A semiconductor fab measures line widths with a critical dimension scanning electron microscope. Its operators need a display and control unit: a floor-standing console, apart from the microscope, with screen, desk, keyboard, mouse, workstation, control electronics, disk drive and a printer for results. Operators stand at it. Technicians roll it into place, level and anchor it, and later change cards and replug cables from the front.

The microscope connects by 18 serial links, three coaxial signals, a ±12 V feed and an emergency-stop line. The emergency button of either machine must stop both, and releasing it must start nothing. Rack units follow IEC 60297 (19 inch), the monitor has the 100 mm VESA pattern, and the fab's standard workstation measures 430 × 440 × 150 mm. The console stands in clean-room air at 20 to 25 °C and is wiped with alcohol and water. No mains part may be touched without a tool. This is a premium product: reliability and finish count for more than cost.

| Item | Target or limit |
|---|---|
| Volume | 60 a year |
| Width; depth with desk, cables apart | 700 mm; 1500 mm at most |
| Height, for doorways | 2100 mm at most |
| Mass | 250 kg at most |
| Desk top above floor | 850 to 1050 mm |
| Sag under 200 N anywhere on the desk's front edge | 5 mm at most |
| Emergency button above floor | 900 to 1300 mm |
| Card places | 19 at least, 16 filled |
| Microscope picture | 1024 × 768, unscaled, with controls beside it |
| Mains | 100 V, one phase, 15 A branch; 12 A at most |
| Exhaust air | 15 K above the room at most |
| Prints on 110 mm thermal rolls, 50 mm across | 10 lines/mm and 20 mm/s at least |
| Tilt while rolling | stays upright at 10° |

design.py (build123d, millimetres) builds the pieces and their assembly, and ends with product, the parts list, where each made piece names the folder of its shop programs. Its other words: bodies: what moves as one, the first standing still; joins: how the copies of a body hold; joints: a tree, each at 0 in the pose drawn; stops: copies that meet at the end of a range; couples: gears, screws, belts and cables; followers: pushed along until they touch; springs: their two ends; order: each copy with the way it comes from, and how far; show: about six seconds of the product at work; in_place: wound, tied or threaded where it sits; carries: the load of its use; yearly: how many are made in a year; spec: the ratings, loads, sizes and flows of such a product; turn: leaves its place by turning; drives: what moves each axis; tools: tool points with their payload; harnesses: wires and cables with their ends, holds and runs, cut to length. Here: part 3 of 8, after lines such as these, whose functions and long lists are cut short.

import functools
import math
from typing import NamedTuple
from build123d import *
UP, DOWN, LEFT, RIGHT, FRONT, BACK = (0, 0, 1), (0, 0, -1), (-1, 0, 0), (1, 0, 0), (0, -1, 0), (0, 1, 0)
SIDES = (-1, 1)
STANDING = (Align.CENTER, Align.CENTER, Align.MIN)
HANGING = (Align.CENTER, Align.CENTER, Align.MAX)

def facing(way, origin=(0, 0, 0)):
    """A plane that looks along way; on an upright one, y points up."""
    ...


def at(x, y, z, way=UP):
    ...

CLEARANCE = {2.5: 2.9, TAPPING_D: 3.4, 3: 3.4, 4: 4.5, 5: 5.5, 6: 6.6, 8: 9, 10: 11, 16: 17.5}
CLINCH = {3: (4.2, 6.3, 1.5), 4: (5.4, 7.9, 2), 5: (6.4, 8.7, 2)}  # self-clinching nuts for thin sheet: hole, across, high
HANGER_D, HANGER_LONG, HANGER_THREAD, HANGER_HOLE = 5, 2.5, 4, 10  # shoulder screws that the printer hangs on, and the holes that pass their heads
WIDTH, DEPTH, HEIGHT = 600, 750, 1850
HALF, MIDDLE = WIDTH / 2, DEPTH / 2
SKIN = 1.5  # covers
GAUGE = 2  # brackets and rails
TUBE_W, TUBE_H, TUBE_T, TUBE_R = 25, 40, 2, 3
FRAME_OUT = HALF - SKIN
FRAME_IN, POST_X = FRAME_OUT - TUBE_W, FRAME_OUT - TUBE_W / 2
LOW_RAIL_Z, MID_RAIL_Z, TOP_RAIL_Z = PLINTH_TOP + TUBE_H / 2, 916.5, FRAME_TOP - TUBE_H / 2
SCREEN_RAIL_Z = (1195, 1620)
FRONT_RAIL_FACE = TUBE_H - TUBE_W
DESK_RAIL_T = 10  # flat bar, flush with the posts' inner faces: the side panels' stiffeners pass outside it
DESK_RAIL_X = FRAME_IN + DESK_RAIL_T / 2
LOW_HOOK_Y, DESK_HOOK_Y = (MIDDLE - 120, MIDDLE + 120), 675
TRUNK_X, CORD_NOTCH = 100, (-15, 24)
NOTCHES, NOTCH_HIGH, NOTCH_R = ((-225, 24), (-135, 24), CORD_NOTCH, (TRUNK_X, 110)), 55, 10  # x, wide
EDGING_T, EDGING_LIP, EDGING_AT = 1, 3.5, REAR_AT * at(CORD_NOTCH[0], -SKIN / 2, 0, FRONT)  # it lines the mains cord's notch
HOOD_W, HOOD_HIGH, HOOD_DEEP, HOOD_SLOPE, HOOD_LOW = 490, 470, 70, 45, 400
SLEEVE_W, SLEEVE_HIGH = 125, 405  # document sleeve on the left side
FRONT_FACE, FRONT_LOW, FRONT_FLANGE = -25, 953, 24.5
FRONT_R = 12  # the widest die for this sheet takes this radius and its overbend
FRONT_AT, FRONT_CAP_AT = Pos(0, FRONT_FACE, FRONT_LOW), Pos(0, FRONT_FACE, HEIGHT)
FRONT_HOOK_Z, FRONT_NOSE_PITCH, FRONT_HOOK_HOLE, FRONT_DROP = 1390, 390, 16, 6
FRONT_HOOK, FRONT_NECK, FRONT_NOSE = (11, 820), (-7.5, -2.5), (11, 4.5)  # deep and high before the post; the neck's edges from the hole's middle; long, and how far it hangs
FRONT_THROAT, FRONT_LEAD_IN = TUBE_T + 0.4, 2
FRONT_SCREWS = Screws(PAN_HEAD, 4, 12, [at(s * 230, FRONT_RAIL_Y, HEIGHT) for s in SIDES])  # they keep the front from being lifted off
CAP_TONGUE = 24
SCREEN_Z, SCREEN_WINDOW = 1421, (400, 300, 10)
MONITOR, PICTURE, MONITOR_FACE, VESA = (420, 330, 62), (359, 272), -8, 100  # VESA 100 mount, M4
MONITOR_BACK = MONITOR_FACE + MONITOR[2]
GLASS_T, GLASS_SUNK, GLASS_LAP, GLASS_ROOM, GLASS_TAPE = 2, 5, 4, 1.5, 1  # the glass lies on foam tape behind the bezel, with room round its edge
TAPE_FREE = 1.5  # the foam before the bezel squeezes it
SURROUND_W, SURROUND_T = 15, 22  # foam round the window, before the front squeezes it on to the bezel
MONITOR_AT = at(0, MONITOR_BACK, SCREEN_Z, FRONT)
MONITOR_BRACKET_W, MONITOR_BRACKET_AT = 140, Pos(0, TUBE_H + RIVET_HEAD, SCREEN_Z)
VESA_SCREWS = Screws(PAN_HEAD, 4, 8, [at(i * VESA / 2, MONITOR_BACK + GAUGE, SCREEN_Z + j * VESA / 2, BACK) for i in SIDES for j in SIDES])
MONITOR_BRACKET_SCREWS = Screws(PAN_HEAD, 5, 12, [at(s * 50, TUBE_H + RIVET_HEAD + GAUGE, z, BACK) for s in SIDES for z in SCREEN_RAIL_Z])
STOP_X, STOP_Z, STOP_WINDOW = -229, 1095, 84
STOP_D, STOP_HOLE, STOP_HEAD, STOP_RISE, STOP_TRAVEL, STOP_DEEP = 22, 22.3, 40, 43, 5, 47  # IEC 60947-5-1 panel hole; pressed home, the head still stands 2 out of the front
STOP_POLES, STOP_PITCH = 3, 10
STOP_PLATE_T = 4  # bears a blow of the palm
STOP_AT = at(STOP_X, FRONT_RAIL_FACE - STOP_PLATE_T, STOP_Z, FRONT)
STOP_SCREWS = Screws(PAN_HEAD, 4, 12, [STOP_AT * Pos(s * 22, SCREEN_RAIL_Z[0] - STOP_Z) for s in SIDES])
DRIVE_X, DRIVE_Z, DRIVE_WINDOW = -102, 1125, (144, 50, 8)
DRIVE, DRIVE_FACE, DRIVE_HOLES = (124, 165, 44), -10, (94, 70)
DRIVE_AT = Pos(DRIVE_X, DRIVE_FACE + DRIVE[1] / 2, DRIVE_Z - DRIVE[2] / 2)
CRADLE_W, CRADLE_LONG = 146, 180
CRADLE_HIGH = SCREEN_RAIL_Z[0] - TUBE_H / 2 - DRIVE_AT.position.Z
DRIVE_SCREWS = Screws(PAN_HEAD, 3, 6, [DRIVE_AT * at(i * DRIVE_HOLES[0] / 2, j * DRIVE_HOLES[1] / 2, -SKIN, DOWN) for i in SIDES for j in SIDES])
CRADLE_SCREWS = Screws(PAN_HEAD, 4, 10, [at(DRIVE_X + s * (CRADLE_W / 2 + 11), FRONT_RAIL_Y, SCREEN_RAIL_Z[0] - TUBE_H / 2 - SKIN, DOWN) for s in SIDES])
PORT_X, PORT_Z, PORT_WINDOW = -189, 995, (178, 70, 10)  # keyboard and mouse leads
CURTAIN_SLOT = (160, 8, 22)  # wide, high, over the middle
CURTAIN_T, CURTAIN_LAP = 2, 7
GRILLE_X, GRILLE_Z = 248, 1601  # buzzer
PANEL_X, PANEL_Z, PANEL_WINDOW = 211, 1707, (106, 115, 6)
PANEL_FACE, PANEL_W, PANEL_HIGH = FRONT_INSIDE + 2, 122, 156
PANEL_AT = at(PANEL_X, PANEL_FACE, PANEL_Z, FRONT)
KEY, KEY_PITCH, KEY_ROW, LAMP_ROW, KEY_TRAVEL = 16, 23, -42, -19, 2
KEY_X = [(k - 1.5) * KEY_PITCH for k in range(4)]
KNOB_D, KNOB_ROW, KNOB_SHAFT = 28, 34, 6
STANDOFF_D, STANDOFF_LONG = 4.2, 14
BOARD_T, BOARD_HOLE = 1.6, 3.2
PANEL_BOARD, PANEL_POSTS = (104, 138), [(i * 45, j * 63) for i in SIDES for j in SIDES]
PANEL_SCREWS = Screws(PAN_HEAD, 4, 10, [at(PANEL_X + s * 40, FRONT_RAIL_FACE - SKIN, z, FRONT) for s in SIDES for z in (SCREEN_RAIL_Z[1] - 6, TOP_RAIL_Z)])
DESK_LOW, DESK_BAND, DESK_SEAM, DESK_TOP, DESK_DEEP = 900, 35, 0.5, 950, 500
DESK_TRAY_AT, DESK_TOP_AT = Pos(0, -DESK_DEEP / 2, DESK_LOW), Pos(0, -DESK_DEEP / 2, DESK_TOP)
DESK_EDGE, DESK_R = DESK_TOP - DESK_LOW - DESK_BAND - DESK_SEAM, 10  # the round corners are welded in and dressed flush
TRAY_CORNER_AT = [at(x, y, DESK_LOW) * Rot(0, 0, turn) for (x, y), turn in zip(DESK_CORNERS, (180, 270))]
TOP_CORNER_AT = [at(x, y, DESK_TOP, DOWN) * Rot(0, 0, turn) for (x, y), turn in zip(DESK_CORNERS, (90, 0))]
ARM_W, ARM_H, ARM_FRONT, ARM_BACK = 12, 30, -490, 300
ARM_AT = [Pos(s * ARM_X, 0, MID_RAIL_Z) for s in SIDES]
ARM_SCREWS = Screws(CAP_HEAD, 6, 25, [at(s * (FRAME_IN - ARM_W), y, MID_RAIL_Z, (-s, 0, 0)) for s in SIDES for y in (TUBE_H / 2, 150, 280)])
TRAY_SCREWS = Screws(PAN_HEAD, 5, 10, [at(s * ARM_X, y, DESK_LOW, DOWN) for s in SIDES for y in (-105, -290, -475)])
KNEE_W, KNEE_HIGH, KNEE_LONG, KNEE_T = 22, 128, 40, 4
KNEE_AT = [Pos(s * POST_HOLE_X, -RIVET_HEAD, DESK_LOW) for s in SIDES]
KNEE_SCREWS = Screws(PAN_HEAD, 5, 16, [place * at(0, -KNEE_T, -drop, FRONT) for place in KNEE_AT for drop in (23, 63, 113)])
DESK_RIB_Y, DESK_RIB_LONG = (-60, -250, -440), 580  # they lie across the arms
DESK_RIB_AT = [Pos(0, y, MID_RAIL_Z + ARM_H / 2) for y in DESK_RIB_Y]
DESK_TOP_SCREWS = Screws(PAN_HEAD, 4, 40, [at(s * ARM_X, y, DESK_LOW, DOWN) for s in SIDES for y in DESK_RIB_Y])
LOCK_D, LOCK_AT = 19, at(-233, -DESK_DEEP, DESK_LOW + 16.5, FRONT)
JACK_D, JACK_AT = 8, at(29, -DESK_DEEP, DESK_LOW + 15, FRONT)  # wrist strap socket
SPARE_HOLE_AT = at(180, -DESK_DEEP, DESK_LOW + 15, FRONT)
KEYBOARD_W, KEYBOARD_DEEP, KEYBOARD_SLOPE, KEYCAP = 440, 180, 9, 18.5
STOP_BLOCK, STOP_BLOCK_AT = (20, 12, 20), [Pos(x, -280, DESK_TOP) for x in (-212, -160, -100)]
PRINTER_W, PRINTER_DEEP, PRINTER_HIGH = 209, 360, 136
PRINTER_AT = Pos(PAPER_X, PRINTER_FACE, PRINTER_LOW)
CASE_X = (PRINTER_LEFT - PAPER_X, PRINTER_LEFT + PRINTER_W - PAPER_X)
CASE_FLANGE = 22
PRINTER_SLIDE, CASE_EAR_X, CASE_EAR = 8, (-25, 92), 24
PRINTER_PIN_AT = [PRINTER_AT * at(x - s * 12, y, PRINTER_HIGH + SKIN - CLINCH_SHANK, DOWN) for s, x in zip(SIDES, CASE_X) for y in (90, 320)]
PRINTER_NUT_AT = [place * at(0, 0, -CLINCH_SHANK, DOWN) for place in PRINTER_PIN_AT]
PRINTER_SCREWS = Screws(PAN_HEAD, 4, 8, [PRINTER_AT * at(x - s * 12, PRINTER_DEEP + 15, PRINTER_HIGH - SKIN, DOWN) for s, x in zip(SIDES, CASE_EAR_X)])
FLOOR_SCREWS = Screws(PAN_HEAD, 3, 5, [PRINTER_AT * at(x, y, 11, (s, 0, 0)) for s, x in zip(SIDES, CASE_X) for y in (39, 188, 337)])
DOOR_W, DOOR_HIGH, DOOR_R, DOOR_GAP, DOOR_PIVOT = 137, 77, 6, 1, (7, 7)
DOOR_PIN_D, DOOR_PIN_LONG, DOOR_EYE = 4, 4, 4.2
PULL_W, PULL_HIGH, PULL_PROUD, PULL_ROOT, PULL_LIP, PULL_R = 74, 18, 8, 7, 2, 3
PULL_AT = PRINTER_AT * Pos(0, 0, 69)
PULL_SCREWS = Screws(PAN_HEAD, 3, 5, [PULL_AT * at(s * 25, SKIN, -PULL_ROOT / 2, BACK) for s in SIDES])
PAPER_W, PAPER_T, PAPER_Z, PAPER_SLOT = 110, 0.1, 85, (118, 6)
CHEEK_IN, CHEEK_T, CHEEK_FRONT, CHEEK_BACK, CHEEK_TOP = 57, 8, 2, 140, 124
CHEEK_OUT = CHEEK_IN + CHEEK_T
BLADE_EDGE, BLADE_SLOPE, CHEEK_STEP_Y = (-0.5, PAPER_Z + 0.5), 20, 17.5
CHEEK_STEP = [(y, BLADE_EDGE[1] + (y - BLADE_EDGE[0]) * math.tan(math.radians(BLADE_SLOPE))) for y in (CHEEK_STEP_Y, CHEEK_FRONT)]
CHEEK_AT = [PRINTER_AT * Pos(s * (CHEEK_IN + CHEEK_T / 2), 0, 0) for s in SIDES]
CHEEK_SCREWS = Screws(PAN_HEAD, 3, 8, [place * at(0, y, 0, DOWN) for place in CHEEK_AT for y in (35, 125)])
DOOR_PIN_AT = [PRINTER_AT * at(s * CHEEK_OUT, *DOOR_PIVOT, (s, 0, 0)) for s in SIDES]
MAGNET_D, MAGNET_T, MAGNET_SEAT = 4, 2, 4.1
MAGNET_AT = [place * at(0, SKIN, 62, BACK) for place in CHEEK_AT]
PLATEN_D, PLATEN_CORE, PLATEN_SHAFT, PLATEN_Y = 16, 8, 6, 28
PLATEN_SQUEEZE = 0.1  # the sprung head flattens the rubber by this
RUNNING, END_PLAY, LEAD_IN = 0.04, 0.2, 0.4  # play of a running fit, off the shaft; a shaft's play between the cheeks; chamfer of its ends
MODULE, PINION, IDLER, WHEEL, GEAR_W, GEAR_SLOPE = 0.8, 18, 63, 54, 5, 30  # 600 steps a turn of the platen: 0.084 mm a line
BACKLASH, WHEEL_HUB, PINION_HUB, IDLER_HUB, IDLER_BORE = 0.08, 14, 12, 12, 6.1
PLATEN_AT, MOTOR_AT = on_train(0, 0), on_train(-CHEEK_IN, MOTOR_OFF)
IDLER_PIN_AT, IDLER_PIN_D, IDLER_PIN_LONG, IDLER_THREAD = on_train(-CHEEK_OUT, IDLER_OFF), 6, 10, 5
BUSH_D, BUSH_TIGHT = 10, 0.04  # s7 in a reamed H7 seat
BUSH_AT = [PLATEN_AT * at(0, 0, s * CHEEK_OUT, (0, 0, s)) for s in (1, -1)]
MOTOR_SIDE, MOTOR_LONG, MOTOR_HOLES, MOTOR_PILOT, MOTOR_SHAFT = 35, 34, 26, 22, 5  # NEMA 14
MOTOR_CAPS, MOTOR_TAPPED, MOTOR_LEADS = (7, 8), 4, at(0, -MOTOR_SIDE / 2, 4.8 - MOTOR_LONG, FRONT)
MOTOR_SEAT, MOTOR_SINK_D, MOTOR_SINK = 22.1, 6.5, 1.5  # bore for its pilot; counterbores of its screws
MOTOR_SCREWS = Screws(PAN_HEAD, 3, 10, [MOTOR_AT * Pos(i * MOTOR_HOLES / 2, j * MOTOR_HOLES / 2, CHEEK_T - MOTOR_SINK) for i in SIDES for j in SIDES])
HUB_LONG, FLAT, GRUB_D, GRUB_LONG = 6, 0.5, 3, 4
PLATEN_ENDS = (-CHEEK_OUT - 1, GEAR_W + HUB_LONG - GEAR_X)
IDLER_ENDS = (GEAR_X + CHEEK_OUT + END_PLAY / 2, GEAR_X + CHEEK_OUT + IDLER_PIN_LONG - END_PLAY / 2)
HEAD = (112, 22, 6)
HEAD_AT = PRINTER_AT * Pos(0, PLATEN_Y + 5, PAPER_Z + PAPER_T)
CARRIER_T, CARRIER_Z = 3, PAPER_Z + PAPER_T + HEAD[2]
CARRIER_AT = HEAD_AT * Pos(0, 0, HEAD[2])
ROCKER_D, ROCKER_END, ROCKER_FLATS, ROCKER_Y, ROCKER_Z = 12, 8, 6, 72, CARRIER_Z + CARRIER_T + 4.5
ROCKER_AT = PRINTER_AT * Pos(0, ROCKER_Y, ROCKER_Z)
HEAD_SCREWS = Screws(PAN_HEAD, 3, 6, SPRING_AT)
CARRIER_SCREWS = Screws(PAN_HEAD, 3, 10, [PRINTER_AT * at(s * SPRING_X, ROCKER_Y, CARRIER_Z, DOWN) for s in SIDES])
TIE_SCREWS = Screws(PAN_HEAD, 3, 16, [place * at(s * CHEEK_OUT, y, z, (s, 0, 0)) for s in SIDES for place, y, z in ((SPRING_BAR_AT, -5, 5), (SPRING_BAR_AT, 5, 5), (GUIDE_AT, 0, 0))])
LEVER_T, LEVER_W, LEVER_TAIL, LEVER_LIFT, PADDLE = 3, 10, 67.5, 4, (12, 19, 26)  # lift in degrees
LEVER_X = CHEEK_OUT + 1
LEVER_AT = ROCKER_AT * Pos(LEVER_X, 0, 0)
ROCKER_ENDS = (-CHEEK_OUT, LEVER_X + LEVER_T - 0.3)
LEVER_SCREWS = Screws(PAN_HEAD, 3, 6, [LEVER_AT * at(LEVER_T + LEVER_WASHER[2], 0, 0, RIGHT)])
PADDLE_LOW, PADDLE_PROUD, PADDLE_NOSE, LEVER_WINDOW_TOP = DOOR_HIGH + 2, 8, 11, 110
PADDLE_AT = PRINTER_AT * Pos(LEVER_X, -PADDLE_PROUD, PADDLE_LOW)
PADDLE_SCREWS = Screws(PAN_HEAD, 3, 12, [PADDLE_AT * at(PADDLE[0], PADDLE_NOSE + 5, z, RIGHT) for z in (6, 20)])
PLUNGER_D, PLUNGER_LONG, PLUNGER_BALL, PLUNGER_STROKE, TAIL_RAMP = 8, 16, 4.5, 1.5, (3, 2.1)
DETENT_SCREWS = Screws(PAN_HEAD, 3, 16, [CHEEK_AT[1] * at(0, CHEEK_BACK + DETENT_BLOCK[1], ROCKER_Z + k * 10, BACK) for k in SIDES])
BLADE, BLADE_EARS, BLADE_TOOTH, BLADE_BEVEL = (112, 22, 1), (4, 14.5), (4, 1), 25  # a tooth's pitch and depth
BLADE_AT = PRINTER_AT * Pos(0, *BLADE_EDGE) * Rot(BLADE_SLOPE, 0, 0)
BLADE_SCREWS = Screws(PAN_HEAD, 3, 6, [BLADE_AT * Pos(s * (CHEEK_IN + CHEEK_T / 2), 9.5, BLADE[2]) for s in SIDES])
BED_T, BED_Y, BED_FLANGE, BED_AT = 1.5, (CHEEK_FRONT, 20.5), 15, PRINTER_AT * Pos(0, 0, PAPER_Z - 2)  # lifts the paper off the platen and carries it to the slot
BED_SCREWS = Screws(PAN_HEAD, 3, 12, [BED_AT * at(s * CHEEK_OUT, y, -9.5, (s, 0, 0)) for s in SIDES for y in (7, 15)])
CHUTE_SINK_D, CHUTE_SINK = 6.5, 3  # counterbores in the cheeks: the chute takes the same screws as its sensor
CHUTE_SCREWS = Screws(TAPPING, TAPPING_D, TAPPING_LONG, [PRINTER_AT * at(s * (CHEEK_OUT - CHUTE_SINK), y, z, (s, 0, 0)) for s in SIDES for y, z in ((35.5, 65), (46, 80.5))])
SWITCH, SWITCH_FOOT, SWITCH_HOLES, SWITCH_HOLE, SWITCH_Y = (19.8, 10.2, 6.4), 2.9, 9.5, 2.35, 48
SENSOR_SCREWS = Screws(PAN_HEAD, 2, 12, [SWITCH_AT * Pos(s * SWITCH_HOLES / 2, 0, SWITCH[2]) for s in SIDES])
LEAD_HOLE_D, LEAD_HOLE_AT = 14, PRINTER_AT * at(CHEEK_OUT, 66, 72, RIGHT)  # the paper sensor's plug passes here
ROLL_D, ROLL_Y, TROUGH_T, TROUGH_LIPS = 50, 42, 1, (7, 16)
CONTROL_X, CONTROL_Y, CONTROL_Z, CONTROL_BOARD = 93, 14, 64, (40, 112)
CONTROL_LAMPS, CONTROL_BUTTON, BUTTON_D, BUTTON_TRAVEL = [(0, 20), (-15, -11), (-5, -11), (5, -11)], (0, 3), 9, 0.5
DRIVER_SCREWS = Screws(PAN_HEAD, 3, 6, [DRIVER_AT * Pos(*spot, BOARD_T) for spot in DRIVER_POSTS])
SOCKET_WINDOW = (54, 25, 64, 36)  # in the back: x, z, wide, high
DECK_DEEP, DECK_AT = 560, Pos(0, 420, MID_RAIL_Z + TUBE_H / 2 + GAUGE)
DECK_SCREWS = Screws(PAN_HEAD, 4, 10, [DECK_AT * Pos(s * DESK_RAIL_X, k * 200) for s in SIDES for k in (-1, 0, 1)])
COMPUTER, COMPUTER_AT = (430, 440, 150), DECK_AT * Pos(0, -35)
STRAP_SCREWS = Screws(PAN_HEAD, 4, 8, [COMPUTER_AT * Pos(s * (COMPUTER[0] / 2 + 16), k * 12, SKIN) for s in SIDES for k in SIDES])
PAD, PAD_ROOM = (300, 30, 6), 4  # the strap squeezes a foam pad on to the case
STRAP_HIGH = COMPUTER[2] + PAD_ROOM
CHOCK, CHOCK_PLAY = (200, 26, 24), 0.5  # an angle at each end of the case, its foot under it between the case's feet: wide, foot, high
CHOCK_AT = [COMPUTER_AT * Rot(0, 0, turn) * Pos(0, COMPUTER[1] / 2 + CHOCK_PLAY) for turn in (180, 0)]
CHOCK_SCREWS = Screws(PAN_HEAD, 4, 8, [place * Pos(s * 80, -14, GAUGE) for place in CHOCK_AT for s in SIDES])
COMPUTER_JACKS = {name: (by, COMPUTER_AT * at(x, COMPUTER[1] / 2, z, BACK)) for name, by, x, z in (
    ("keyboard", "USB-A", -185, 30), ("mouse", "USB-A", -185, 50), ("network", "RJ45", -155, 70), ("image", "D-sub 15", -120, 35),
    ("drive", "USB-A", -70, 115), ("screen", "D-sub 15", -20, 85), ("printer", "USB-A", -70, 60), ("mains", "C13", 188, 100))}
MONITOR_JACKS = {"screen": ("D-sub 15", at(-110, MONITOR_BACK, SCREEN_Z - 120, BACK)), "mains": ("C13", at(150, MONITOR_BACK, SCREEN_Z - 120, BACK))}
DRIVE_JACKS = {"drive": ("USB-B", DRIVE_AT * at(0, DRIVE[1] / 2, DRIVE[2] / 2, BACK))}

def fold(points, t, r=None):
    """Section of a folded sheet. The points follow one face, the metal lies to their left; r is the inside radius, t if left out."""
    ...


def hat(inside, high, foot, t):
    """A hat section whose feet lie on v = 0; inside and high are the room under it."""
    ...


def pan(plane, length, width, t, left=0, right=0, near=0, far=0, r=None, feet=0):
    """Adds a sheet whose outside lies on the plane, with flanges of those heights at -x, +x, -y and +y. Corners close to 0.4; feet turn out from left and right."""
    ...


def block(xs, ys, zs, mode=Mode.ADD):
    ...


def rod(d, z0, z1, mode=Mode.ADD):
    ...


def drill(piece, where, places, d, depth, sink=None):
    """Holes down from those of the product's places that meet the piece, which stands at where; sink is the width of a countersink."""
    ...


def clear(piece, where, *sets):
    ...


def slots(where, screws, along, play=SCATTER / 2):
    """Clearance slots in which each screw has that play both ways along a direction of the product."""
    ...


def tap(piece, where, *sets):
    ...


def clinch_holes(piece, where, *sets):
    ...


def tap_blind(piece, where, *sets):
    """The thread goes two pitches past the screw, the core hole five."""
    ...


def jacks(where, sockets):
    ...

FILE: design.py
def make_notch_edging():
    """A channel strip, bent into the notch."""
    with BuildPart() as edging:
        for inside, thick, mode in ((-EDGING_T, SKIN + 2 * EDGING_T, Mode.ADD), (0, SKIN, Mode.SUBTRACT)):
            with BuildSketch():
                for off, how in ((EDGING_LIP, Mode.ADD), (inside, Mode.SUBTRACT)):
                    RectangleRounded(CORD_NOTCH[1] + 2 * off, 2 * (NOTCH_HIGH + off), NOTCH_R + off, mode=how)
            extrude(amount=thick / 2, both=True, mode=mode)
        split(bisect_by=Plane.ZX)
    return edging.part


HOOD_OUTLINE = [(HOOD_DEEP, 0), (HOOD_DEEP, HOOD_HIGH - HOOD_SLOPE), (0.85, HOOD_HIGH)]


def make_hood():
    with BuildPart() as hood:
        extrude(Plane.YZ * fold(HOOD_OUTLINE, SKIN), amount=HOOD_W / 2 - SKIN, both=True)
    return hood.part


def make_hood_cheek():
    with BuildPart() as cheek:
        with BuildSketch(Plane.YZ):
            Polygon((0, 0), *HOOD_OUTLINE[:2], (0, HOOD_HIGH + 0.5), align=None)
        extrude(amount=SKIN / 2, both=True)
    return cheek.part


def make_sleeve_hook():
    with BuildPart() as hook:
        with BuildSketch():
            with Locations((0, 22)):
                SlotOverall(54, 18, rotation=90)
        extrude(amount=1.5)
        rod(4, 1.5, 8)
    return hook.part


def make_sleeve():
    with BuildPart() as sleeve:
        with BuildSketch():
            with Locations((0, 15 - SLEEVE_HIGH / 2)):
                RectangleRounded(SLEEVE_W, SLEEVE_HIGH, 6)
            with Locations((0, -1)):
                Circle(3, mode=Mode.SUBTRACT)
        extrude(amount=1.5)
    return sleeve.part


def make_front_panel():
    with BuildPart() as panel:
        extrude(fold([(-HALF, FRONT_FLANGE), (-HALF, 0), (HALF, 0), (HALF, FRONT_FLANGE)], SKIN, FRONT_R - SKIN), amount=HEIGHT - FRONT_LOW)
        with BuildSketch(facing(FRONT, (0, 0, -FRONT_LOW))):
            for x, z, window in ((0, SCREEN_Z, SCREEN_WINDOW), (DRIVE_X, DRIVE_Z, DRIVE_WINDOW), (PANEL_X, PANEL_Z, PANEL_WINDOW), (PORT_X, PORT_Z, PORT_WINDOW)):
                with Locations((x, z)):
                    RectangleRounded(*window)
            with Locations((STOP_X, STOP_Z)):
                Circle(STOP_WINDOW / 2)
            with Locations((GRILLE_X, GRILLE_Z)), GridLocations(6, 6, 4, 4):
                Circle(1.5)
        extrude(amount=-SKIN, mode=Mode.SUBTRACT)
    return panel.part


def make_front_cap():
    """Closes the top of the front panel"""
    with BuildPart() as cap:
        block((-FRAME_OUT, FRAME_OUT), (SKIN, FRONT_FLANGE), (-SKIN, 0))
        fillet(cap.edges().filter_by(Axis.Z).group_by(Axis.Y)[0], FRONT_R - SKIN)
        with Locations(*[(place.position.X, 0) for place in FRONT_SCREWS.places]):
            block((-CAP_TONGUE / 2, CAP_TONGUE / 2), (FRONT_FLANGE, TUBE_H - FRONT_FACE), (-SKIN, 0))
        fillet(cap.edges().filter_by(Axis.Z).group_by(Axis.Y)[-1], 4)
        slots(FRONT_CAP_AT, FRONT_SCREWS, BACK)
    return cap.part


def make_left_front_hook():
    """An angle, stitch-welded by one edge to the front's flange; the other edge bears on the post and carries the noses."""
    (deep, high), (under, over), (long, hang) = FRONT_HOOK, FRONT_NECK, FRONT_NOSE
    with BuildPart() as hook:
        extrude(fold([(POST_X - FRAME_OUT, -deep), (GAUGE / 2, -deep), (GAUGE / 2, 0)], GAUGE), amount=high / 2, both=True)
        with BuildSketch(mode=Mode.PRIVATE) as nose:
            Polygon((0, under), (FRONT_THROAT, under), (FRONT_THROAT, under - hang), (long, under - hang), (long, over), (0, over), align=None)
            chamfer(nose.vertices().filter_by(lambda v: v.X > long - 1 or v.Y < under - 1), FRONT_LEAD_IN)
        with BuildSketch(Plane.YZ), GridLocations(0, FRONT_NOSE_PITCH, 1, 3):
            add(nose.sketch)
        extrude(amount=GAUGE / 2, both=True)
    return hook.part


def make_right_front_hook():
    with BuildPart() as hook:
        mirror(make_left_front_hook(), Plane.YZ)
    return hook.part


def make_screen_surround():
    with BuildPart() as surround:
        with BuildSketch():
            Rectangle(*(size + 2 * SURROUND_W for size in SCREEN_WINDOW[:2]))
            RectangleRounded(*SCREEN_WINDOW, mode=Mode.SUBTRACT)
        extrude(amount=SURROUND_T)
    return surround.part


def make_cable_curtain():
    with BuildPart() as curtain:
        with BuildSketch():
            RectangleRounded(*(size + 2 * CURTAIN_LAP for size in PORT_WINDOW[:2]), 4)
            with Locations((0, CURTAIN_SLOT[2])):
                SlotOverall(*CURTAIN_SLOT[:2], mode=Mode.SUBTRACT)
        extrude(amount=-CURTAIN_T)
    return curtain.part


# ======== Behind the mirror front

def make_monitor():
    with BuildPart() as monitor:
        with BuildSketch():
            RectangleRounded(*MONITOR[:2], 3)
        extrude(amount=MONITOR[2])
        chamfer(monitor.edges().group_by(Axis.Z)[0], 2)
        with Locations((0, 0, MONITOR[2])):
            Box(*PICTURE, GLASS_SUNK, align=HANGING, mode=Mode.SUBTRACT)
            with Locations((0, 0, -GLASS_SUNK)):
                Box(*(size + 2 * (GLASS_LAP + GLASS_ROOM) for size in PICTURE), GLASS_T + GLASS_TAPE, align=STANDING, mode=Mode.SUBTRACT)
        tap(monitor, MONITOR_AT, VESA_SCREWS)
        jacks(MONITOR_AT, MONITOR_JACKS)
    return monitor.part


def make_screen():
    with BuildPart() as screen:
        Box(*(size + 2 * GLASS_LAP for size in PICTURE), GLASS_T, align=STANDING)
    return screen.part


def make_screen_gasket():
    with BuildPart() as gasket:
        Box(*(size + 2 * GLASS_LAP for size in PICTURE), TAPE_FREE, align=STANDING)
        Box(*(size + 1 for size in PICTURE), TAPE_FREE, align=STANDING, mode=Mode.SUBTRACT)
    return gasket.part


def make_monitor_bracket():
    low, high, step = SCREEN_RAIL_Z[0] - SCREEN_Z, SCREEN_RAIL_Z[1] - SCREEN_Z, MONITOR_BACK - MONITOR_BRACKET_AT.position.Y
    room = MONITOR[1] / 2 + 8
    with BuildPart() as bracket:
        extrude(Plane.YZ * fold([(0, high + 16), (0, room), (step, room), (step, -room), (0, -room), (0, low - 16)], GAUGE), amount=MONITOR_BRACKET_W / 2, both=True)
        clear(bracket, MONITOR_BRACKET_AT, VESA_SCREWS, MONITOR_BRACKET_SCREWS)
    return bracket.part


def make_stop_plate():
    with BuildPart() as plate:
        block((-42, 38), (-52, SCREEN_RAIL_Z[0] + 16 - STOP_Z), (-STOP_PLATE_T, 0))
        fillet(plate.edges().filter_by(Axis.Z), 3)
        Hole(STOP_HOLE / 2)
        clear(plate, STOP_AT, STOP_SCREWS)
    return plate.part


def make_stop_body():
    with BuildPart() as body:
        rod(29.5, 0, 11)
        fillet(body.edges().sort_by(Axis.Z)[-1], 1.2)
        rod(STOP_D, -13, 0)
        rod(18.2, 5, 11, Mode.SUBTRACT)  # the head's stem slides here
    return body.part


def make_stop_head():
    with BuildPart() as head:
        rod(STOP_HEAD, STOP_RISE - 14, STOP_RISE)
        fillet(head.edges().sort_by(Axis.Z)[-1], 7)
        fillet(head.edges().sort_by(Axis.Z)[0], 1.5)
        rod(18, 5 + STOP_TRAVEL, STOP_RISE - 14)
    return head.part


def make_stop_nut():
    with BuildPart() as nut:
        with BuildSketch(Plane.XY.offset(-2)):
            Circle(14.5)
            Circle(STOP_D / 2, mode=Mode.SUBTRACT)
            with PolarLocations(14.5, 12):
                Circle(1.45, mode=Mode.SUBTRACT)
        extrude(amount=-6)
    return nut.part


def make_stop_contacts():
    with BuildPart() as contacts:
        block((-15, 15), (-15, 15), (-19, -13))
        with GridLocations(STOP_PITCH, 0, STOP_POLES, 1):
            block((-4.8, 4.8), (-19, 19), (-STOP_DEEP, -19))
        with Locations((0, 0, 8 - STOP_DEEP)), GridLocations(STOP_PITCH, 38, STOP_POLES, 2):
            Box(4.5, 12, 4.5, mode=Mode.SUBTRACT)  # wire entries
    return contacts.part


def make_disk_drive():
    wide, long, high = DRIVE
    with BuildPart() as drive:
        Box(*DRIVE, align=STANDING)
        fillet(drive.edges().filter_by(Axis.Y), 3)
        with BuildSketch(facing(FRONT, (0, -long / 2, high / 2))):
            with Locations((0, 6)):
                Rectangle(92, 7)  # cartridge slot
                RectangleRounded(34, 14, 3)
            with Locations((-38, -10)):
                Circle(1.5)
        extrude(amount=-4, mode=Mode.SUBTRACT)
        block((28, 44), (-long / 2 - 2, -long / 2), (9, 15))  # eject key
        tap(drive, DRIVE_AT, DRIVE_SCREWS)
        jacks(DRIVE_AT, DRIVE_JACKS)
    return drive.part


def make_drive_cradle():
    with BuildPart() as cradle:
        extrude(Pos(0, 0, CRADLE_HIGH) * Rot(-90, 0, 0) * hat(CRADLE_W, CRADLE_HIGH, 19, SKIN), amount=CRADLE_LONG / 2, both=True)
        block((-CRADLE_W, CRADLE_W), (-CRADLE_LONG, FRONT_RAIL_FACE + 1 - DRIVE_AT.position.Y), (CRADLE_HIGH - 8, CRADLE_HIGH), Mode.SUBTRACT)
        clear(cradle, DRIVE_AT, DRIVE_SCREWS, CRADLE_SCREWS)
    return cradle.part

def make_indicator_plate():
    foot, half = PANEL_FACE - FRONT_RAIL_FACE, PANEL_HIGH / 2 - SKIN
    with BuildPart() as plate:
        extrude(Plane.YZ * fold([(SCREEN_RAIL_Z[1] - 17 - PANEL_Z, foot), (-half, foot), (-half, -SKIN), (half, -SKIN), (half, foot), (TOP_RAIL_Z + 14 - PANEL_Z, foot)], SKIN), amount=PANEL_W / 2, both=True)
        with BuildSketch():
            with Locations(*[(x, y) for x in KEY_X for y in (KEY_ROW, LAMP_ROW)]):
                RectangleRounded(KEY + 2, KEY + 2, 1)
            with Locations((0, KNOB_ROW)):
                Circle(KNOB_SHAFT / 2 + 1)
            with Locations(*PANEL_POSTS):
                Circle(STANDOFF_D / 2)
        extrude(amount=-SKIN, mode=Mode.SUBTRACT)
        clear(plate, PANEL_AT, PANEL_SCREWS)
    return plate.part


def small_board(size, posts):
    with BuildPart() as board:
        with BuildSketch():
            RectangleRounded(*size, 2)
            with Locations(*posts):
                Circle(BOARD_HOLE / 2, mode=Mode.SUBTRACT)
        extrude(amount=BOARD_T)
    return board.part


def make_indicator_board():
    return small_board(PANEL_BOARD, PANEL_POSTS)


def key_cap():
    with BuildSketch(Plane.XY.offset(STANDOFF_LONG - 2)) as cap:
        RectangleRounded(KEY, KEY, 1.5)
    extrude(cap.sketch, amount=9, taper=4)


def make_lamp():
    with BuildPart() as lamp:
        Box(15, 15, STANDOFF_LONG - 2, align=STANDING)
        key_cap()
    return lamp.part


def make_key_body():
    with BuildPart() as body:
        Box(15, 15, STANDOFF_LONG - 2 - KEY_TRAVEL, align=STANDING)
        block((-3.05, 3.05), (-3.05, 3.05), (2, STANDOFF_LONG), Mode.SUBTRACT)
    return body.part


def make_key():
    with BuildPart() as key:
        key_cap()
        block((-3, 3), (-3, 3), (2 + KEY_TRAVEL, STANDOFF_LONG - 2))
    return key.part


def make_potentiometer():
    with BuildPart() as body:
        Box(12, 14, 10, align=STANDING)
        rod(KNOB_SHAFT + 0.1, 2, 10, Mode.SUBTRACT)
    return body.part


def make_potentiometer_shaft():
    with BuildPart() as shaft:
        rod(KNOB_SHAFT, 2, STANDOFF_LONG + 11)
        block((1.5, 3), (-3, 3), (STANDOFF_LONG, STANDOFF_LONG + 11), Mode.SUBTRACT)
    return shaft.part


def make_knob():
    with BuildPart() as knob:
        Cone(KNOB_D / 2, KNOB_D / 2 - 1.5, 14, align=STANDING)
        fillet(knob.edges().sort_by(Axis.Z)[-1], 2)
        with BuildSketch():
            Circle(KNOB_SHAFT / 2)
            with Locations((3, 0)):
                Rectangle(3, 6, mode=Mode.SUBTRACT)
        extrude(amount=10, mode=Mode.SUBTRACT)
        block((-0.5, 0.5), (4, KNOB_D), (13.5, 14), Mode.SUBTRACT)
    return knob.part


def make_computer_deck():
    with BuildPart() as deck:
        pan(facing(DOWN), 2 * (FRAME_IN - ARM_W - 8), DECK_DEEP, GAUGE, near=25, far=25)
        Box(2 * (FRAME_IN + DESK_RAIL_T + 1), DECK_DEEP - 6 * GAUGE, GAUGE, align=HANGING)
        with Locations((0, DESK_HOOK_Y - DECK_AT.position.Y)), GridLocations(2 * DESK_RAIL_X, 0, 2, 1):
            Box(2 * DESK_RAIL_T, 70, GAUGE, align=HANGING, mode=Mode.SUBTRACT)  # the side panels' rear hooks drop in here
        slots(DECK_AT, DECK_SCREWS, RIGHT)
        clinch_holes(deck, DECK_AT, STRAP_SCREWS, CHOCK_SCREWS)
    return deck.part


def make_computer_stop():
    wide, foot, high = CHOCK
    with BuildPart() as stop:
        extrude(Plane.YZ * fold([(GAUGE - foot, 0), (GAUGE, 0), (GAUGE, high)], GAUGE), amount=wide / 2, both=True)
        clear(stop, CHOCK_AT[0], CHOCK_SCREWS)
    return stop.part


def make_workstation():
    wide, long, high = COMPUTER
    with BuildPart() as case:
        block((-wide / 2, wide / 2), (-long / 2, long / 2), (6, high))
        fillet(case.edges().filter_by(Axis.Y), 4)
        with GridLocations(wide - 60, long - 60, 2, 2):
            rod(24, 0, 6)
        with BuildSketch(facing(FRONT, (100, -long / 2, 80)), facing(BACK, (100, long / 2, 80))):
            with GridLocations(10, 0, 12, 1):
                Rectangle(5, 90)  # air slots
        extrude(amount=-3, mode=Mode.SUBTRACT)
        jacks(COMPUTER_AT, COMPUTER_JACKS)
    return case.part


def make_computer_strap():
    with BuildPart() as strap:
        extrude(Plane.XZ * hat(COMPUTER[0] + 1, STRAP_HIGH, 25, SKIN), amount=22, both=True)
        clear(strap, COMPUTER_AT, STRAP_SCREWS)
    return strap.part


def make_strap_pad():
    with BuildPart() as pad:
        with BuildSketch():
            RectangleRounded(*PAD[:2], 2)
        extrude(amount=PAD[2])
    return pad.part


# ======== Desk

def make_desk_arm():
    with BuildPart() as arm:
        block((-ARM_W / 2, ARM_W / 2), (ARM_FRONT, ARM_BACK), (-ARM_H / 2, ARM_H / 2))
        clear(arm, ARM_AT[0], ARM_SCREWS, DESK_TOP_SCREWS)
        tap_blind(arm, ARM_AT[0], TRAY_SCREWS)
    return arm.part


def make_desk_bracket():
    with BuildPart() as bracket:
        extrude(Plane.YZ * fold([(0, -KNEE_HIGH), (0, 0), (-KNEE_LONG, 0)], KNEE_T), amount=KNEE_W / 2, both=True)
        clear(bracket, KNEE_AT[0], KNEE_SCREWS)
    return bracket.part


def desk_corner(high):
    with BuildPart() as corner:
        with BuildSketch(Plane.XZ) as section:
            Rectangle(DESK_R, high, align=Align.MIN)
            fillet(section.vertices().sort_by_distance((DESK_R, 0, 0))[0], 2 * SKIN)
        revolve(axis=Axis.Z, revolution_arc=90)
    return corner.part


def make_tray_corner():
    return desk_corner(DESK_BAND)


def make_top_corner():
    return desk_corner(DESK_EDGE)


def corner_notches(where, corners):
    with Locations(*(where.inverse() * place for place in corners)):
        Box(DESK_R, DESK_R, DESK_BAND, align=Align.MIN, mode=Mode.SUBTRACT)


def make_desk_tray():
    with BuildPart() as tray:
        pan(Plane.XY, WIDTH, DESK_DEEP, SKIN, left=DESK_BAND, right=DESK_BAND, near=DESK_BAND)
        corner_notches(DESK_TRAY_AT, TRAY_CORNER_AT)
        clear(tray, DESK_TRAY_AT, TRAY_SCREWS, DESK_TOP_SCREWS)
        clinch_holes(tray, DESK_TRAY_AT, PRINTER_SCREWS)
        drill(tray, DESK_TRAY_AT, PRINTER_NUT_AT, CLINCH[HANGER_THREAD][0], SKIN)
        for place, d in ((LOCK_AT, LOCK_D + 0.2), (JACK_AT, JACK_D + 0.2), (SPARE_HOLE_AT, 5)):
            drill(tray, DESK_TRAY_AT, [place], d, SKIN)
    return tray.part


def make_desk_top():
    with BuildPart() as top:
        pan(facing(DOWN), WIDTH, DESK_DEEP, SKIN, left=DESK_EDGE, right=DESK_EDGE, far=DESK_EDGE)
        corner_notches(DESK_TOP_AT, TOP_CORNER_AT)
    return top.part


def make_desk_rib():
    high = DESK_TOP - SKIN - DESK_RIB_AT[0].position.Z
    with BuildPart() as rib:
        extrude(Plane((0, 0, high), x_dir=BACK, z_dir=LEFT) * hat(44, high - GAUGE, 18, GAUGE), amount=DESK_RIB_LONG / 2, both=True)
        clinch_holes(rib, DESK_RIB_AT[0], DESK_TOP_SCREWS)
    return rib.part


def make_key_switch():
    with BuildPart() as body:
        rod(23, 0, 4)
        chamfer(body.edges().sort_by(Axis.Z)[-1], 1.5)
        rod(LOCK_D, -32, 0)
        rod(13.1, -20, 4, Mode.SUBTRACT)
        with GridLocations(8, 0, 2, 1):
            block((-0.4, 0.4), (-1.4, 1.4), (-39, -32))  # solder tags
    return body.part


def make_key_barrel():
    with BuildPart() as barrel:
        rod(13, -20, 4.5)
        with Locations(Pos(0, 0, 4.5) * Rot(0, 0, 40)):
            Box(2.5, 8, 16, align=HANGING, mode=Mode.SUBTRACT)
    return barrel.part


def make_wrist_socket():
    with BuildPart() as socket:
        rod(11, 0, 2)
        rod(JACK_D, -16, 0)
        rod(4, -14, 2, Mode.SUBTRACT)
    return socket.part


def make_keyboard():
    # Each row: where a run of keys starts, and their widths, in keys
    rows = [[(0, [1.25] * 3 + [6.25] + [1.25] * 4), (15.25, [1] * 3), (18.5, [2, 1, 1])],
            [(0, [2.25] + [1] * 10 + [2.75]), (16.25, [1]), (18.5, [1] * 4)],
            [(0, [1.75] + [1] * 11 + [2.25]), (18.5, [1] * 4)],
            [(0, [1.5] + [1] * 12 + [1.5]), (15.25, [1] * 3), (18.5, [1] * 4)],
            [(0, [1] * 13 + [2]), (15.25, [1] * 3), (18.5, [1] * 4)],
            [(0, [1]), (2, [1] * 4), (6.5, [1] * 4), (11, [1] * 4), (15.25, [1] * 3)]]
    nose, rise = 20, KEYBOARD_DEEP * math.tan(math.radians(KEYBOARD_SLOPE))
    with BuildPart() as keyboard:
        with BuildSketch(Plane.YZ) as side:
            Polygon((0, 0), (40, 0), (KEYBOARD_DEEP, rise - 8), (KEYBOARD_DEEP, nose + rise), (0, nose), align=None)
            fillet(side.vertices().group_by(Axis.X)[0].sort_by(Axis.Y)[-1], 9)
        extrude(amount=KEYBOARD_W / 2, both=True)
        block((-200, 200), (KEYBOARD_DEEP - 16, KEYBOARD_DEEP), (rise, 58))  # pencil ledge
        with GridLocations(KEYBOARD_W - 50, 0, 2, 1):
            block((-12, 12), (KEYBOARD_DEEP - 24, KEYBOARD_DEEP - 14), (0, rise))  # legs
        with BuildSketch(Plane(Pos(0, 0, nose) * Rot(KEYBOARD_SLOPE, 0, 0))):
            for k, row in enumerate(rows):
                for start, widths in row:
                    for i, wide in enumerate(widths):
                        with Locations(((start + sum(widths[:i]) + wide / 2 - 11.25) * KEYCAP, 38 + (k + 0.6 * (k == 5)) * KEYCAP)):
                            Rectangle(wide * KEYCAP - 1, KEYCAP - 1)
        extrude(amount=8, taper=15)
    return keyboard.part


def make_mouse():
    with BuildPart() as mouse:
        for z, wide, long, shift in ((0, 56, 106, 0), (12, 60, 112, 0), (26, 52, 92, -5), (35, 32, 54, -12), (38, 10, 18, -15)):
            with BuildSketch(Plane.XY.offset(z)), Locations((0, shift)):
                Ellipse(wide / 2, long / 2)
        loft()
        with Locations(at(0, 28, 22, RIGHT)):
            Cylinder(10, 6)  # scroll wheel
    return mouse.part


def make_keyboard_stop():
    with BuildPart() as stop:
        with BuildSketch():
            RectangleRounded(*STOP_BLOCK[:2], 2)
        extrude(amount=STOP_BLOCK[2])
    return stop.part


# ======== Printer

def keyholes():
    with BuildSketch(Plane.XY.offset(PRINTER_HIGH)) as holes, Locations(*[tuple(place.position - PRINTER_AT.position)[:2] for place in PRINTER_PIN_AT]):
        SlotCenterPoint((0, PRINTER_SLIDE / 2), (0, -1), CLEARANCE[HANGER_D])
        with Locations((0, PRINTER_SLIDE)):
            Circle(HANGER_HOLE / 2)
    extrude(holes.sketch, amount=-SKIN, mode=Mode.SUBTRACT)


def make_printer_shell():
    """The front and the left side."""
    left, right = CASE_X
    top = PRINTER_HIGH - 2 * SKIN
    with BuildPart() as shell:
        extrude(fold([(left, PRINTER_DEEP), (left, 0), (right, 0)], SKIN), amount=top)
        block((left + 2 * SKIN, right), (0, SKIN), (top, PRINTER_HIGH))
        extrude(Plane.XZ.offset(-PRINTER_DEEP) * fold([(left + CASE_FLANGE, PRINTER_HIGH), (left, PRINTER_HIGH), (left, top - 1)], SKIN), amount=PRINTER_DEEP - 4)
        with BuildSketch(Plane.XZ) as windows:
            Rectangle(DOOR_W + 2 * DOOR_GAP, 2 * (DOOR_HIGH + DOOR_GAP))
            fillet(windows.vertices().sort_by_distance((-DOOR_W / 2, DOOR_HIGH, 0))[0], DOOR_R + DOOR_GAP)
            with Locations((0, PAPER_Z)):
                RectangleRounded(*PAPER_SLOT, 1)
            with Locations((CHEEK_OUT - 1, LEVER_WINDOW_TOP)):
                Rectangle(PADDLE[0] + 3, LEVER_WINDOW_TOP - DOOR_HIGH + 2, align=(Align.MIN, Align.MAX))
            with Locations((CONTROL_X, CONTROL_Z)):
                with Locations(*CONTROL_LAMPS):
                    Circle(2.25)
                with Locations(CONTROL_BUTTON):
                    Circle(BUTTON_D / 2 + 0.5)
        extrude(amount=-SKIN, mode=Mode.SUBTRACT)
        clear(shell, PRINTER_AT, FLOOR_SCREWS)
        keyholes()
    return shell.part


def make_printer_back():
    """The right side and the back."""
    left, right = CASE_X
    top = PRINTER_HIGH - 2 * SKIN
    with BuildPart() as back:
        extrude(fold([(right, SKIN), (right, PRINTER_DEEP), (left + SKIN, PRINTER_DEEP)], SKIN), amount=top)
        extrude(Plane.XZ.offset(4 - PRINTER_DEEP) * fold([(right, top - 1), (right, PRINTER_HIGH), (right - CASE_FLANGE, PRINTER_HIGH)], SKIN), amount=PRINTER_DEEP - 8)
        with BuildSketch(Plane.XZ.offset(-PRINTER_DEEP)), Locations(SOCKET_WINDOW[:2]):
            RectangleRounded(*SOCKET_WINDOW[2:], 3)
            with Locations((-35, 70)), GridLocations(10, 0, 14, 1):
                SlotOverall(40, 4, rotation=90)  # air slots
        extrude(amount=SKIN, mode=Mode.SUBTRACT)
        ear = fold([(PRINTER_DEEP, top - 1), (PRINTER_DEEP, PRINTER_HIGH - SKIN), (PRINTER_DEEP + CASE_EAR, PRINTER_HIGH - SKIN)], SKIN)
        extrude(Plane.YZ.offset(sum(CASE_EAR_X) / 2) * ear, amount=(CASE_EAR_X[1] - CASE_EAR_X[0]) / 2, both=True)
        clear(back, PRINTER_AT, FLOOR_SCREWS, PRINTER_SCREWS)
        keyholes()
    return back.part


def make_printer_floor():
    long = PRINTER_DEEP - 15
    with BuildPart() as floor:
        pan(facing(UP, (sum(CASE_X) / 2, long / 2 + 3, 0)), PRINTER_W - 2 * SKIN, long, SKIN, left=18, right=18)
        block((-DOOR_W / 2 - 1, DOOR_W / 2 + 1), (0, 22), (0, SKIN), Mode.SUBTRACT)  # the door's heel swings here
        finger_notch(ROLL_Y)
        for x in CASE_X:
            block((x - 6, x + 6), (long, PRINTER_DEEP), (0, PRINTER_HIGH), Mode.SUBTRACT)  # clears the case's corners on the way in
        clear(floor, PRINTER_AT, CHEEK_SCREWS)
        clinch_holes(floor, PRINTER_AT, FLOOR_SCREWS)
        drill(floor, PRINTER_AT, DRIVER_SCREWS.places, STANDOFF_D, STANDOFF_LONG + BOARD_T)
    return floor.part


def make_paper_door():
    with BuildPart() as door:
        pan(facing(BACK, (0, 0, 7)), DOOR_W, 14, SKIN, left=12, right=12)
        block((-DOOR_W / 2 + 4, DOOR_W / 2 - 4), (0, SKIN), (14, 15.5))
        block((-DOOR_W / 2, DOOR_W / 2), (0, SKIN), (15.5, DOOR_HIGH))
        fillet(door.edges().filter_by(Axis.Y).sort_by_distance((-DOOR_W / 2, 0, DOOR_HIGH))[0], DOOR_R)
        with Locations(at(0, *DOOR_PIVOT, RIGHT)):
            Cylinder(DOOR_EYE / 2, DOOR_W, mode=Mode.SUBTRACT)
        clear(door, PRINTER_AT, PULL_SCREWS)
    return door.part


def make_door_pull():
    with BuildPart() as pull:
        with BuildSketch(Plane.YZ) as section:
            Polygon((0, 0), (-PULL_PROUD, 0), (-PULL_PROUD, -PULL_HIGH), (PULL_LIP - PULL_PROUD, -PULL_HIGH), (PULL_LIP - PULL_PROUD, -PULL_ROOT), (0, -PULL_ROOT), align=None)
            fillet(section.vertices().sort_by_distance((-PULL_PROUD, 0, 0))[0], PULL_R)
        extrude(amount=PULL_W / 2, both=True)
        tap_blind(pull, PULL_AT, PULL_SCREWS)
    return pull.part


def printer_cheek(side):
    where = CHEEK_AT[side]
    with BuildPart() as cheek:
        with BuildSketch(Plane.YZ) as outline:
            Polygon((CHEEK_FRONT, SKIN), (CHEEK_BACK, SKIN), (CHEEK_BACK, CHEEK_TOP), (CHEEK_STEP_Y, CHEEK_TOP), *CHEEK_STEP, align=None)
            levels = outline.vertices().group_by(Axis.Y)
            fillet(levels[0] + levels[-1], 6)
            fillet(outline.vertices().sort_by_distance(CHEEK_STEP[0])[0], 5.5)
        extrude(amount=CHEEK_T / 2, both=True)
        drill(cheek, where, BUSH_AT, BUSH_D, CHEEK_T)
        with Locations(at(0, ROCKER_Y, ROCKER_Z, RIGHT)):
            Cylinder(ROCKER_END / 2, CHEEK_T, mode=Mode.SUBTRACT)
        drill(cheek, where, DOOR_PIN_AT, 3, CHEEK_T)
        drill(cheek, where, [MAGNET_AT[side] * Pos(0, 0, MAGNET_T)], MAGNET_SEAT, MAGNET_T)
        with Locations(where.inverse() * MAGNET_AT[side] * Pos(0, 0, MAGNET_T)):
            Cone(MAGNET_SEAT / 2, 0, 0.3 * MAGNET_SEAT, align=STANDING, mode=Mode.SUBTRACT)
        drill(cheek, where, [place * Pos(0, 0, CHUTE_SINK) for place in CHUTE_SCREWS.places], CHUTE_SINK_D, CHUTE_SINK)
        clear(cheek, where, TIE_SCREWS, BED_SCREWS, CHUTE_SCREWS)
        tap_blind(cheek, where, CHEEK_SCREWS, BLADE_SCREWS)
        if side == 0:
            drill(cheek, where, [IDLER_PIN_AT], IDLER_THREAD, CHEEK_T)
            drill(cheek, where, [MOTOR_AT * Pos(0, 0, CHEEK_T)], MOTOR_SEAT, CHEEK_T)
            drill(cheek, where, [place * Pos(0, 0, MOTOR_SINK) for place in MOTOR_SCREWS.places], MOTOR_SINK_D, MOTOR_SINK)
            clear(cheek, where, MOTOR_SCREWS)
        else:
            drill(cheek, where, SENSOR_SCREWS.places, SENSOR_SCREWS.d, SWITCH[2] + CHEEK_T)
            tap_blind(cheek, where, DETENT_SCREWS)
            drill(cheek, where, [LEAD_HOLE_AT], LEAD_HOLE_D, CHEEK_T)
    return cheek.part


def make_gear_cheek():
    return printer_cheek(0)


def make_lever_cheek():
    return printer_cheek(1)


def make_bush():
    with BuildPart() as bush:
        rod(BUSH_D + BUSH_TIGHT, -CHEEK_T, 0)
        rod(14, 0, 2)
        Hole(PLATEN_SHAFT / 2)
    return bush.part


def make_platen_shaft():
    with BuildPart() as shaft:
        rod(PLATEN_SHAFT - RUNNING, *PLATEN_ENDS)
        chamfer(shaft.edges().filter_by(GeomType.CIRCLE), LEAD_IN)
        Cylinder(PLATEN_CORE / 2, 2 * CHEEK_IN - END_PLAY)
        block((PLATEN_SHAFT / 2 - FLAT, PLATEN_SHAFT), (-3, 3), (PLATEN_ENDS[1] - HUB_LONG, PLATEN_ENDS[1]), Mode.SUBTRACT)
    return shaft.part


def make_platen_sleeve():
    with BuildPart() as sleeve:
        Cylinder(PLATEN_D / 2 + PLATEN_SQUEEZE, PAPER_W)
        Hole(PLATEN_CORE / 2)
    return sleeve.part


def teeth(count, phase):
    """Involute outline, 20 degrees; a tooth stands phase pitches from +x."""
    pitch = MODULE * count / 2
    base, root, tip = pitch * math.cos(math.radians(20)), pitch - 1.25 * MODULE, pitch + MODULE

    def spot(k, side, radius):
        unrolled = [math.tan(a) - a for a in (math.radians(20), math.acos(min(base / radius, 1)))]
        angle = 2 * math.pi * (k + phase) / count + side * ((math.pi * MODULE / 2 - BACKLASH) / (2 * pitch) + unrolled[0] - unrolled[1])
        return radius * math.cos(angle), radius * math.sin(angle)

    start = max(base, root)
    with BuildSketch() as outline:
        with BuildLine():
            for k in range(count):
                for side in SIDES:
                    ThreePointArc(*[spot(k, side, radius) for radius in (start, (start + tip) / 2, tip)])
                    if start > root:
                        Line(spot(k, side, root), spot(k, side, start))
                Line(spot(k, -1, tip), spot(k, 1, tip))
                Line(spot(k, 1, root), spot(k + 1, -1, root))
        make_face()
    return outline.sketch


def hubbed_gear(count, phase, bore, hub):
    with BuildPart() as gear:
        extrude(teeth(count, phase), amount=GEAR_W, dir=UP)
        rod(hub, GEAR_W, GEAR_W + HUB_LONG)
        chamfer(gear.edges().sort_by(Axis.Z)[-1], LEAD_IN)
        Hole(bore / 2)
        with Locations(at(0, 0, GEAR_W + HUB_LONG / 2, RIGHT)):
            rod(GRUB_D, 0, hub, Mode.SUBTRACT)
    return gear.part


def make_platen_gear():
    return hubbed_gear(WHEEL, 0, PLATEN_SHAFT, WHEEL_HUB)


def make_pinion():
    return hubbed_gear(PINION, 0.5, MOTOR_SHAFT, PINION_HUB)


def make_idler():
    with BuildPart() as gear:
        rod(IDLER_HUB, *IDLER_ENDS)
        chamfer(gear.edges().filter_by(GeomType.CIRCLE), LEAD_IN)
        extrude(teeth(IDLER, 0), amount=GEAR_W, dir=UP)
        Hole(IDLER_BORE / 2)
    return gear.part


def stepper_length(z0, z1):
    with BuildSketch(Plane.XY.offset(z0)) as section:
        Rectangle(MOTOR_SIDE, MOTOR_SIDE)
        chamfer(section.vertices(), 4)
    extrude(section.sketch, amount=z1 - z0)


def make_stepper():
    with BuildPart() as caps:
        stepper_length(-MOTOR_CAPS[0], 0)
        stepper_length(-MOTOR_LONG, MOTOR_CAPS[1] - MOTOR_LONG)
        rod(MOTOR_PILOT, 0, 2)
        rod(MOTOR_SHAFT + 0.2, -6, 2, Mode.SUBTRACT)
        rod(9, 1.4, 2, Mode.SUBTRACT)
        with GridLocations(MOTOR_HOLES, MOTOR_HOLES, 2, 2):
            rod(3, -MOTOR_TAPPED, 0, Mode.SUBTRACT)
            rod(4.5, -MOTOR_LONG, 1.2 - MOTOR_LONG, Mode.SUBTRACT)
        with Locations(MOTOR_LEADS):
            Box(5.9, 2.6, 4, mode=Mode.SUBTRACT)
    return caps.part


def make_stepper_stator():
    with BuildPart() as stator:
        stepper_length(MOTOR_CAPS[1] - MOTOR_LONG, -MOTOR_CAPS[0])
    return stator.part


def make_stepper_shaft():
    with BuildPart() as shaft:
        rod(MOTOR_SHAFT, -5.8, 22)
        chamfer(shaft.edges().sort_by(Axis.Z)[-1], 0.3)
        block((-3, 3), (MOTOR_SHAFT / 2 - FLAT, MOTOR_SHAFT), (7, 22), Mode.SUBTRACT)
    return shaft.part


def make_print_head():
    with BuildPart() as head:
        Box(*HEAD, align=STANDING)
        chamfer(head.edges().filter_by(Axis.X).group_by(Axis.Z)[0], 1)
        tap(head, HEAD_AT, HEAD_SCREWS)
    return head.part


def make_head_carrier():
    with BuildPart() as carrier:
        block((-HEAD[0] / 2, HEAD[0] / 2), (-HEAD[1] / 2, (ROCKER_AT.position - CARRIER_AT.position).Y + 7), (0, CARRIER_T))
        fillet(carrier.edges().filter_by(Axis.Z), 2)
        clear(carrier, CARRIER_AT, HEAD_SCREWS, CARRIER_SCREWS)
    return carrier.part


def make_head_shaft():
    with BuildPart() as shaft:
        with Locations(facing(RIGHT)):
            rod(ROCKER_END - RUNNING, *ROCKER_ENDS)
            chamfer(shaft.edges().filter_by(GeomType.CIRCLE), LEAD_IN)
            Cylinder(ROCKER_D / 2, 2 * CHEEK_IN - END_PLAY)
        block((-CHEEK_IN, CHEEK_IN), (-ROCKER_D, ROCKER_D), (-ROCKER_D, CARRIER_Z + CARRIER_T - ROCKER_Z), Mode.SUBTRACT)
        for s in SIDES:
            block((LEVER_X, LEVER_X + LEVER_T), (-ROCKER_D, ROCKER_D), (s * ROCKER_FLATS / 2, s * ROCKER_D), Mode.SUBTRACT)  # flats for the lever
        drill(shaft, ROCKER_AT, CARRIER_SCREWS.places, CARRIER_SCREWS.d, CARRIER_T + ROCKER_D)
        tap_blind(shaft, ROCKER_AT, LEVER_SCREWS)
    return shaft.part


def make_head_lever():
    tip, low = PADDLE_NOSE + 0.5 - PADDLE_PROUD - ROCKER_Y, PADDLE_LOW + 1 - ROCKER_Z
    with BuildPart() as lever:
        with BuildSketch(Plane.YZ) as outline:
            Polygon((tip, low), (tip + 9, low), (tip + 9, -LEVER_W / 2), (LEVER_TAIL, -LEVER_W / 2), (LEVER_TAIL, LEVER_W / 2 - TAIL_RAMP[1]),
                    (LEVER_TAIL - TAIL_RAMP[0], LEVER_W / 2), (tip, LEVER_W / 2), align=None)
            Circle(ROCKER_END)
            fillet(outline.vertices().filter_by(lambda v: v.X < LEVER_TAIL / 2), 2)
            with BuildSketch(mode=Mode.SUBTRACT):
                Circle(ROCKER_END / 2 + 0.1)
                Rectangle(2 * ROCKER_END, ROCKER_FLATS + 0.1, mode=Mode.INTERSECT)
        extrude(amount=LEVER_T)
        tap(lever, LEVER_AT, PADDLE_SCREWS)
    return lever.part


def make_lever_paddle():
    with BuildPart() as paddle:
        Box(*PADDLE, align=Align.MIN)
        block((0, LEVER_T), (PADDLE_NOSE, PADDLE[1]), (0, PADDLE[2]), Mode.SUBTRACT)
        clear(paddle, PADDLE_AT, PADDLE_SCREWS)
    return paddle.part

def make_tear_blade():
    (wide, deep, t), (pitch, gullet) = BLADE, BLADE_TOOTH
    with BuildPart() as blade:
        with BuildSketch(Plane.YZ):
            Polygon((0, 0), (deep, 0), (deep, t), (t / math.tan(math.radians(BLADE_BEVEL)), t), align=None)
        extrude(amount=wide / 2, both=True)
        block((-CHEEK_OUT, CHEEK_OUT), BLADE_EARS, (0, t))
        with BuildSketch(), GridLocations(pitch, 0, wide // pitch, 1):
            Polygon((0.2 - pitch / 2, 0), (pitch / 2 - 0.2, 0), (0, gullet), align=None)
        extrude(amount=t, mode=Mode.SUBTRACT)
        clear(blade, BLADE_AT, BLADE_SCREWS)
    return blade.part


def make_paper_bed():
    front, back = BED_Y
    with BuildPart() as bed:
        pan(facing(DOWN, (0, (front + back) / 2, 0)), 2 * CHEEK_IN, back - front, BED_T, left=BED_FLANGE, right=BED_FLANGE)
        clinch_holes(bed, BED_AT, BED_SCREWS)
    return bed.part
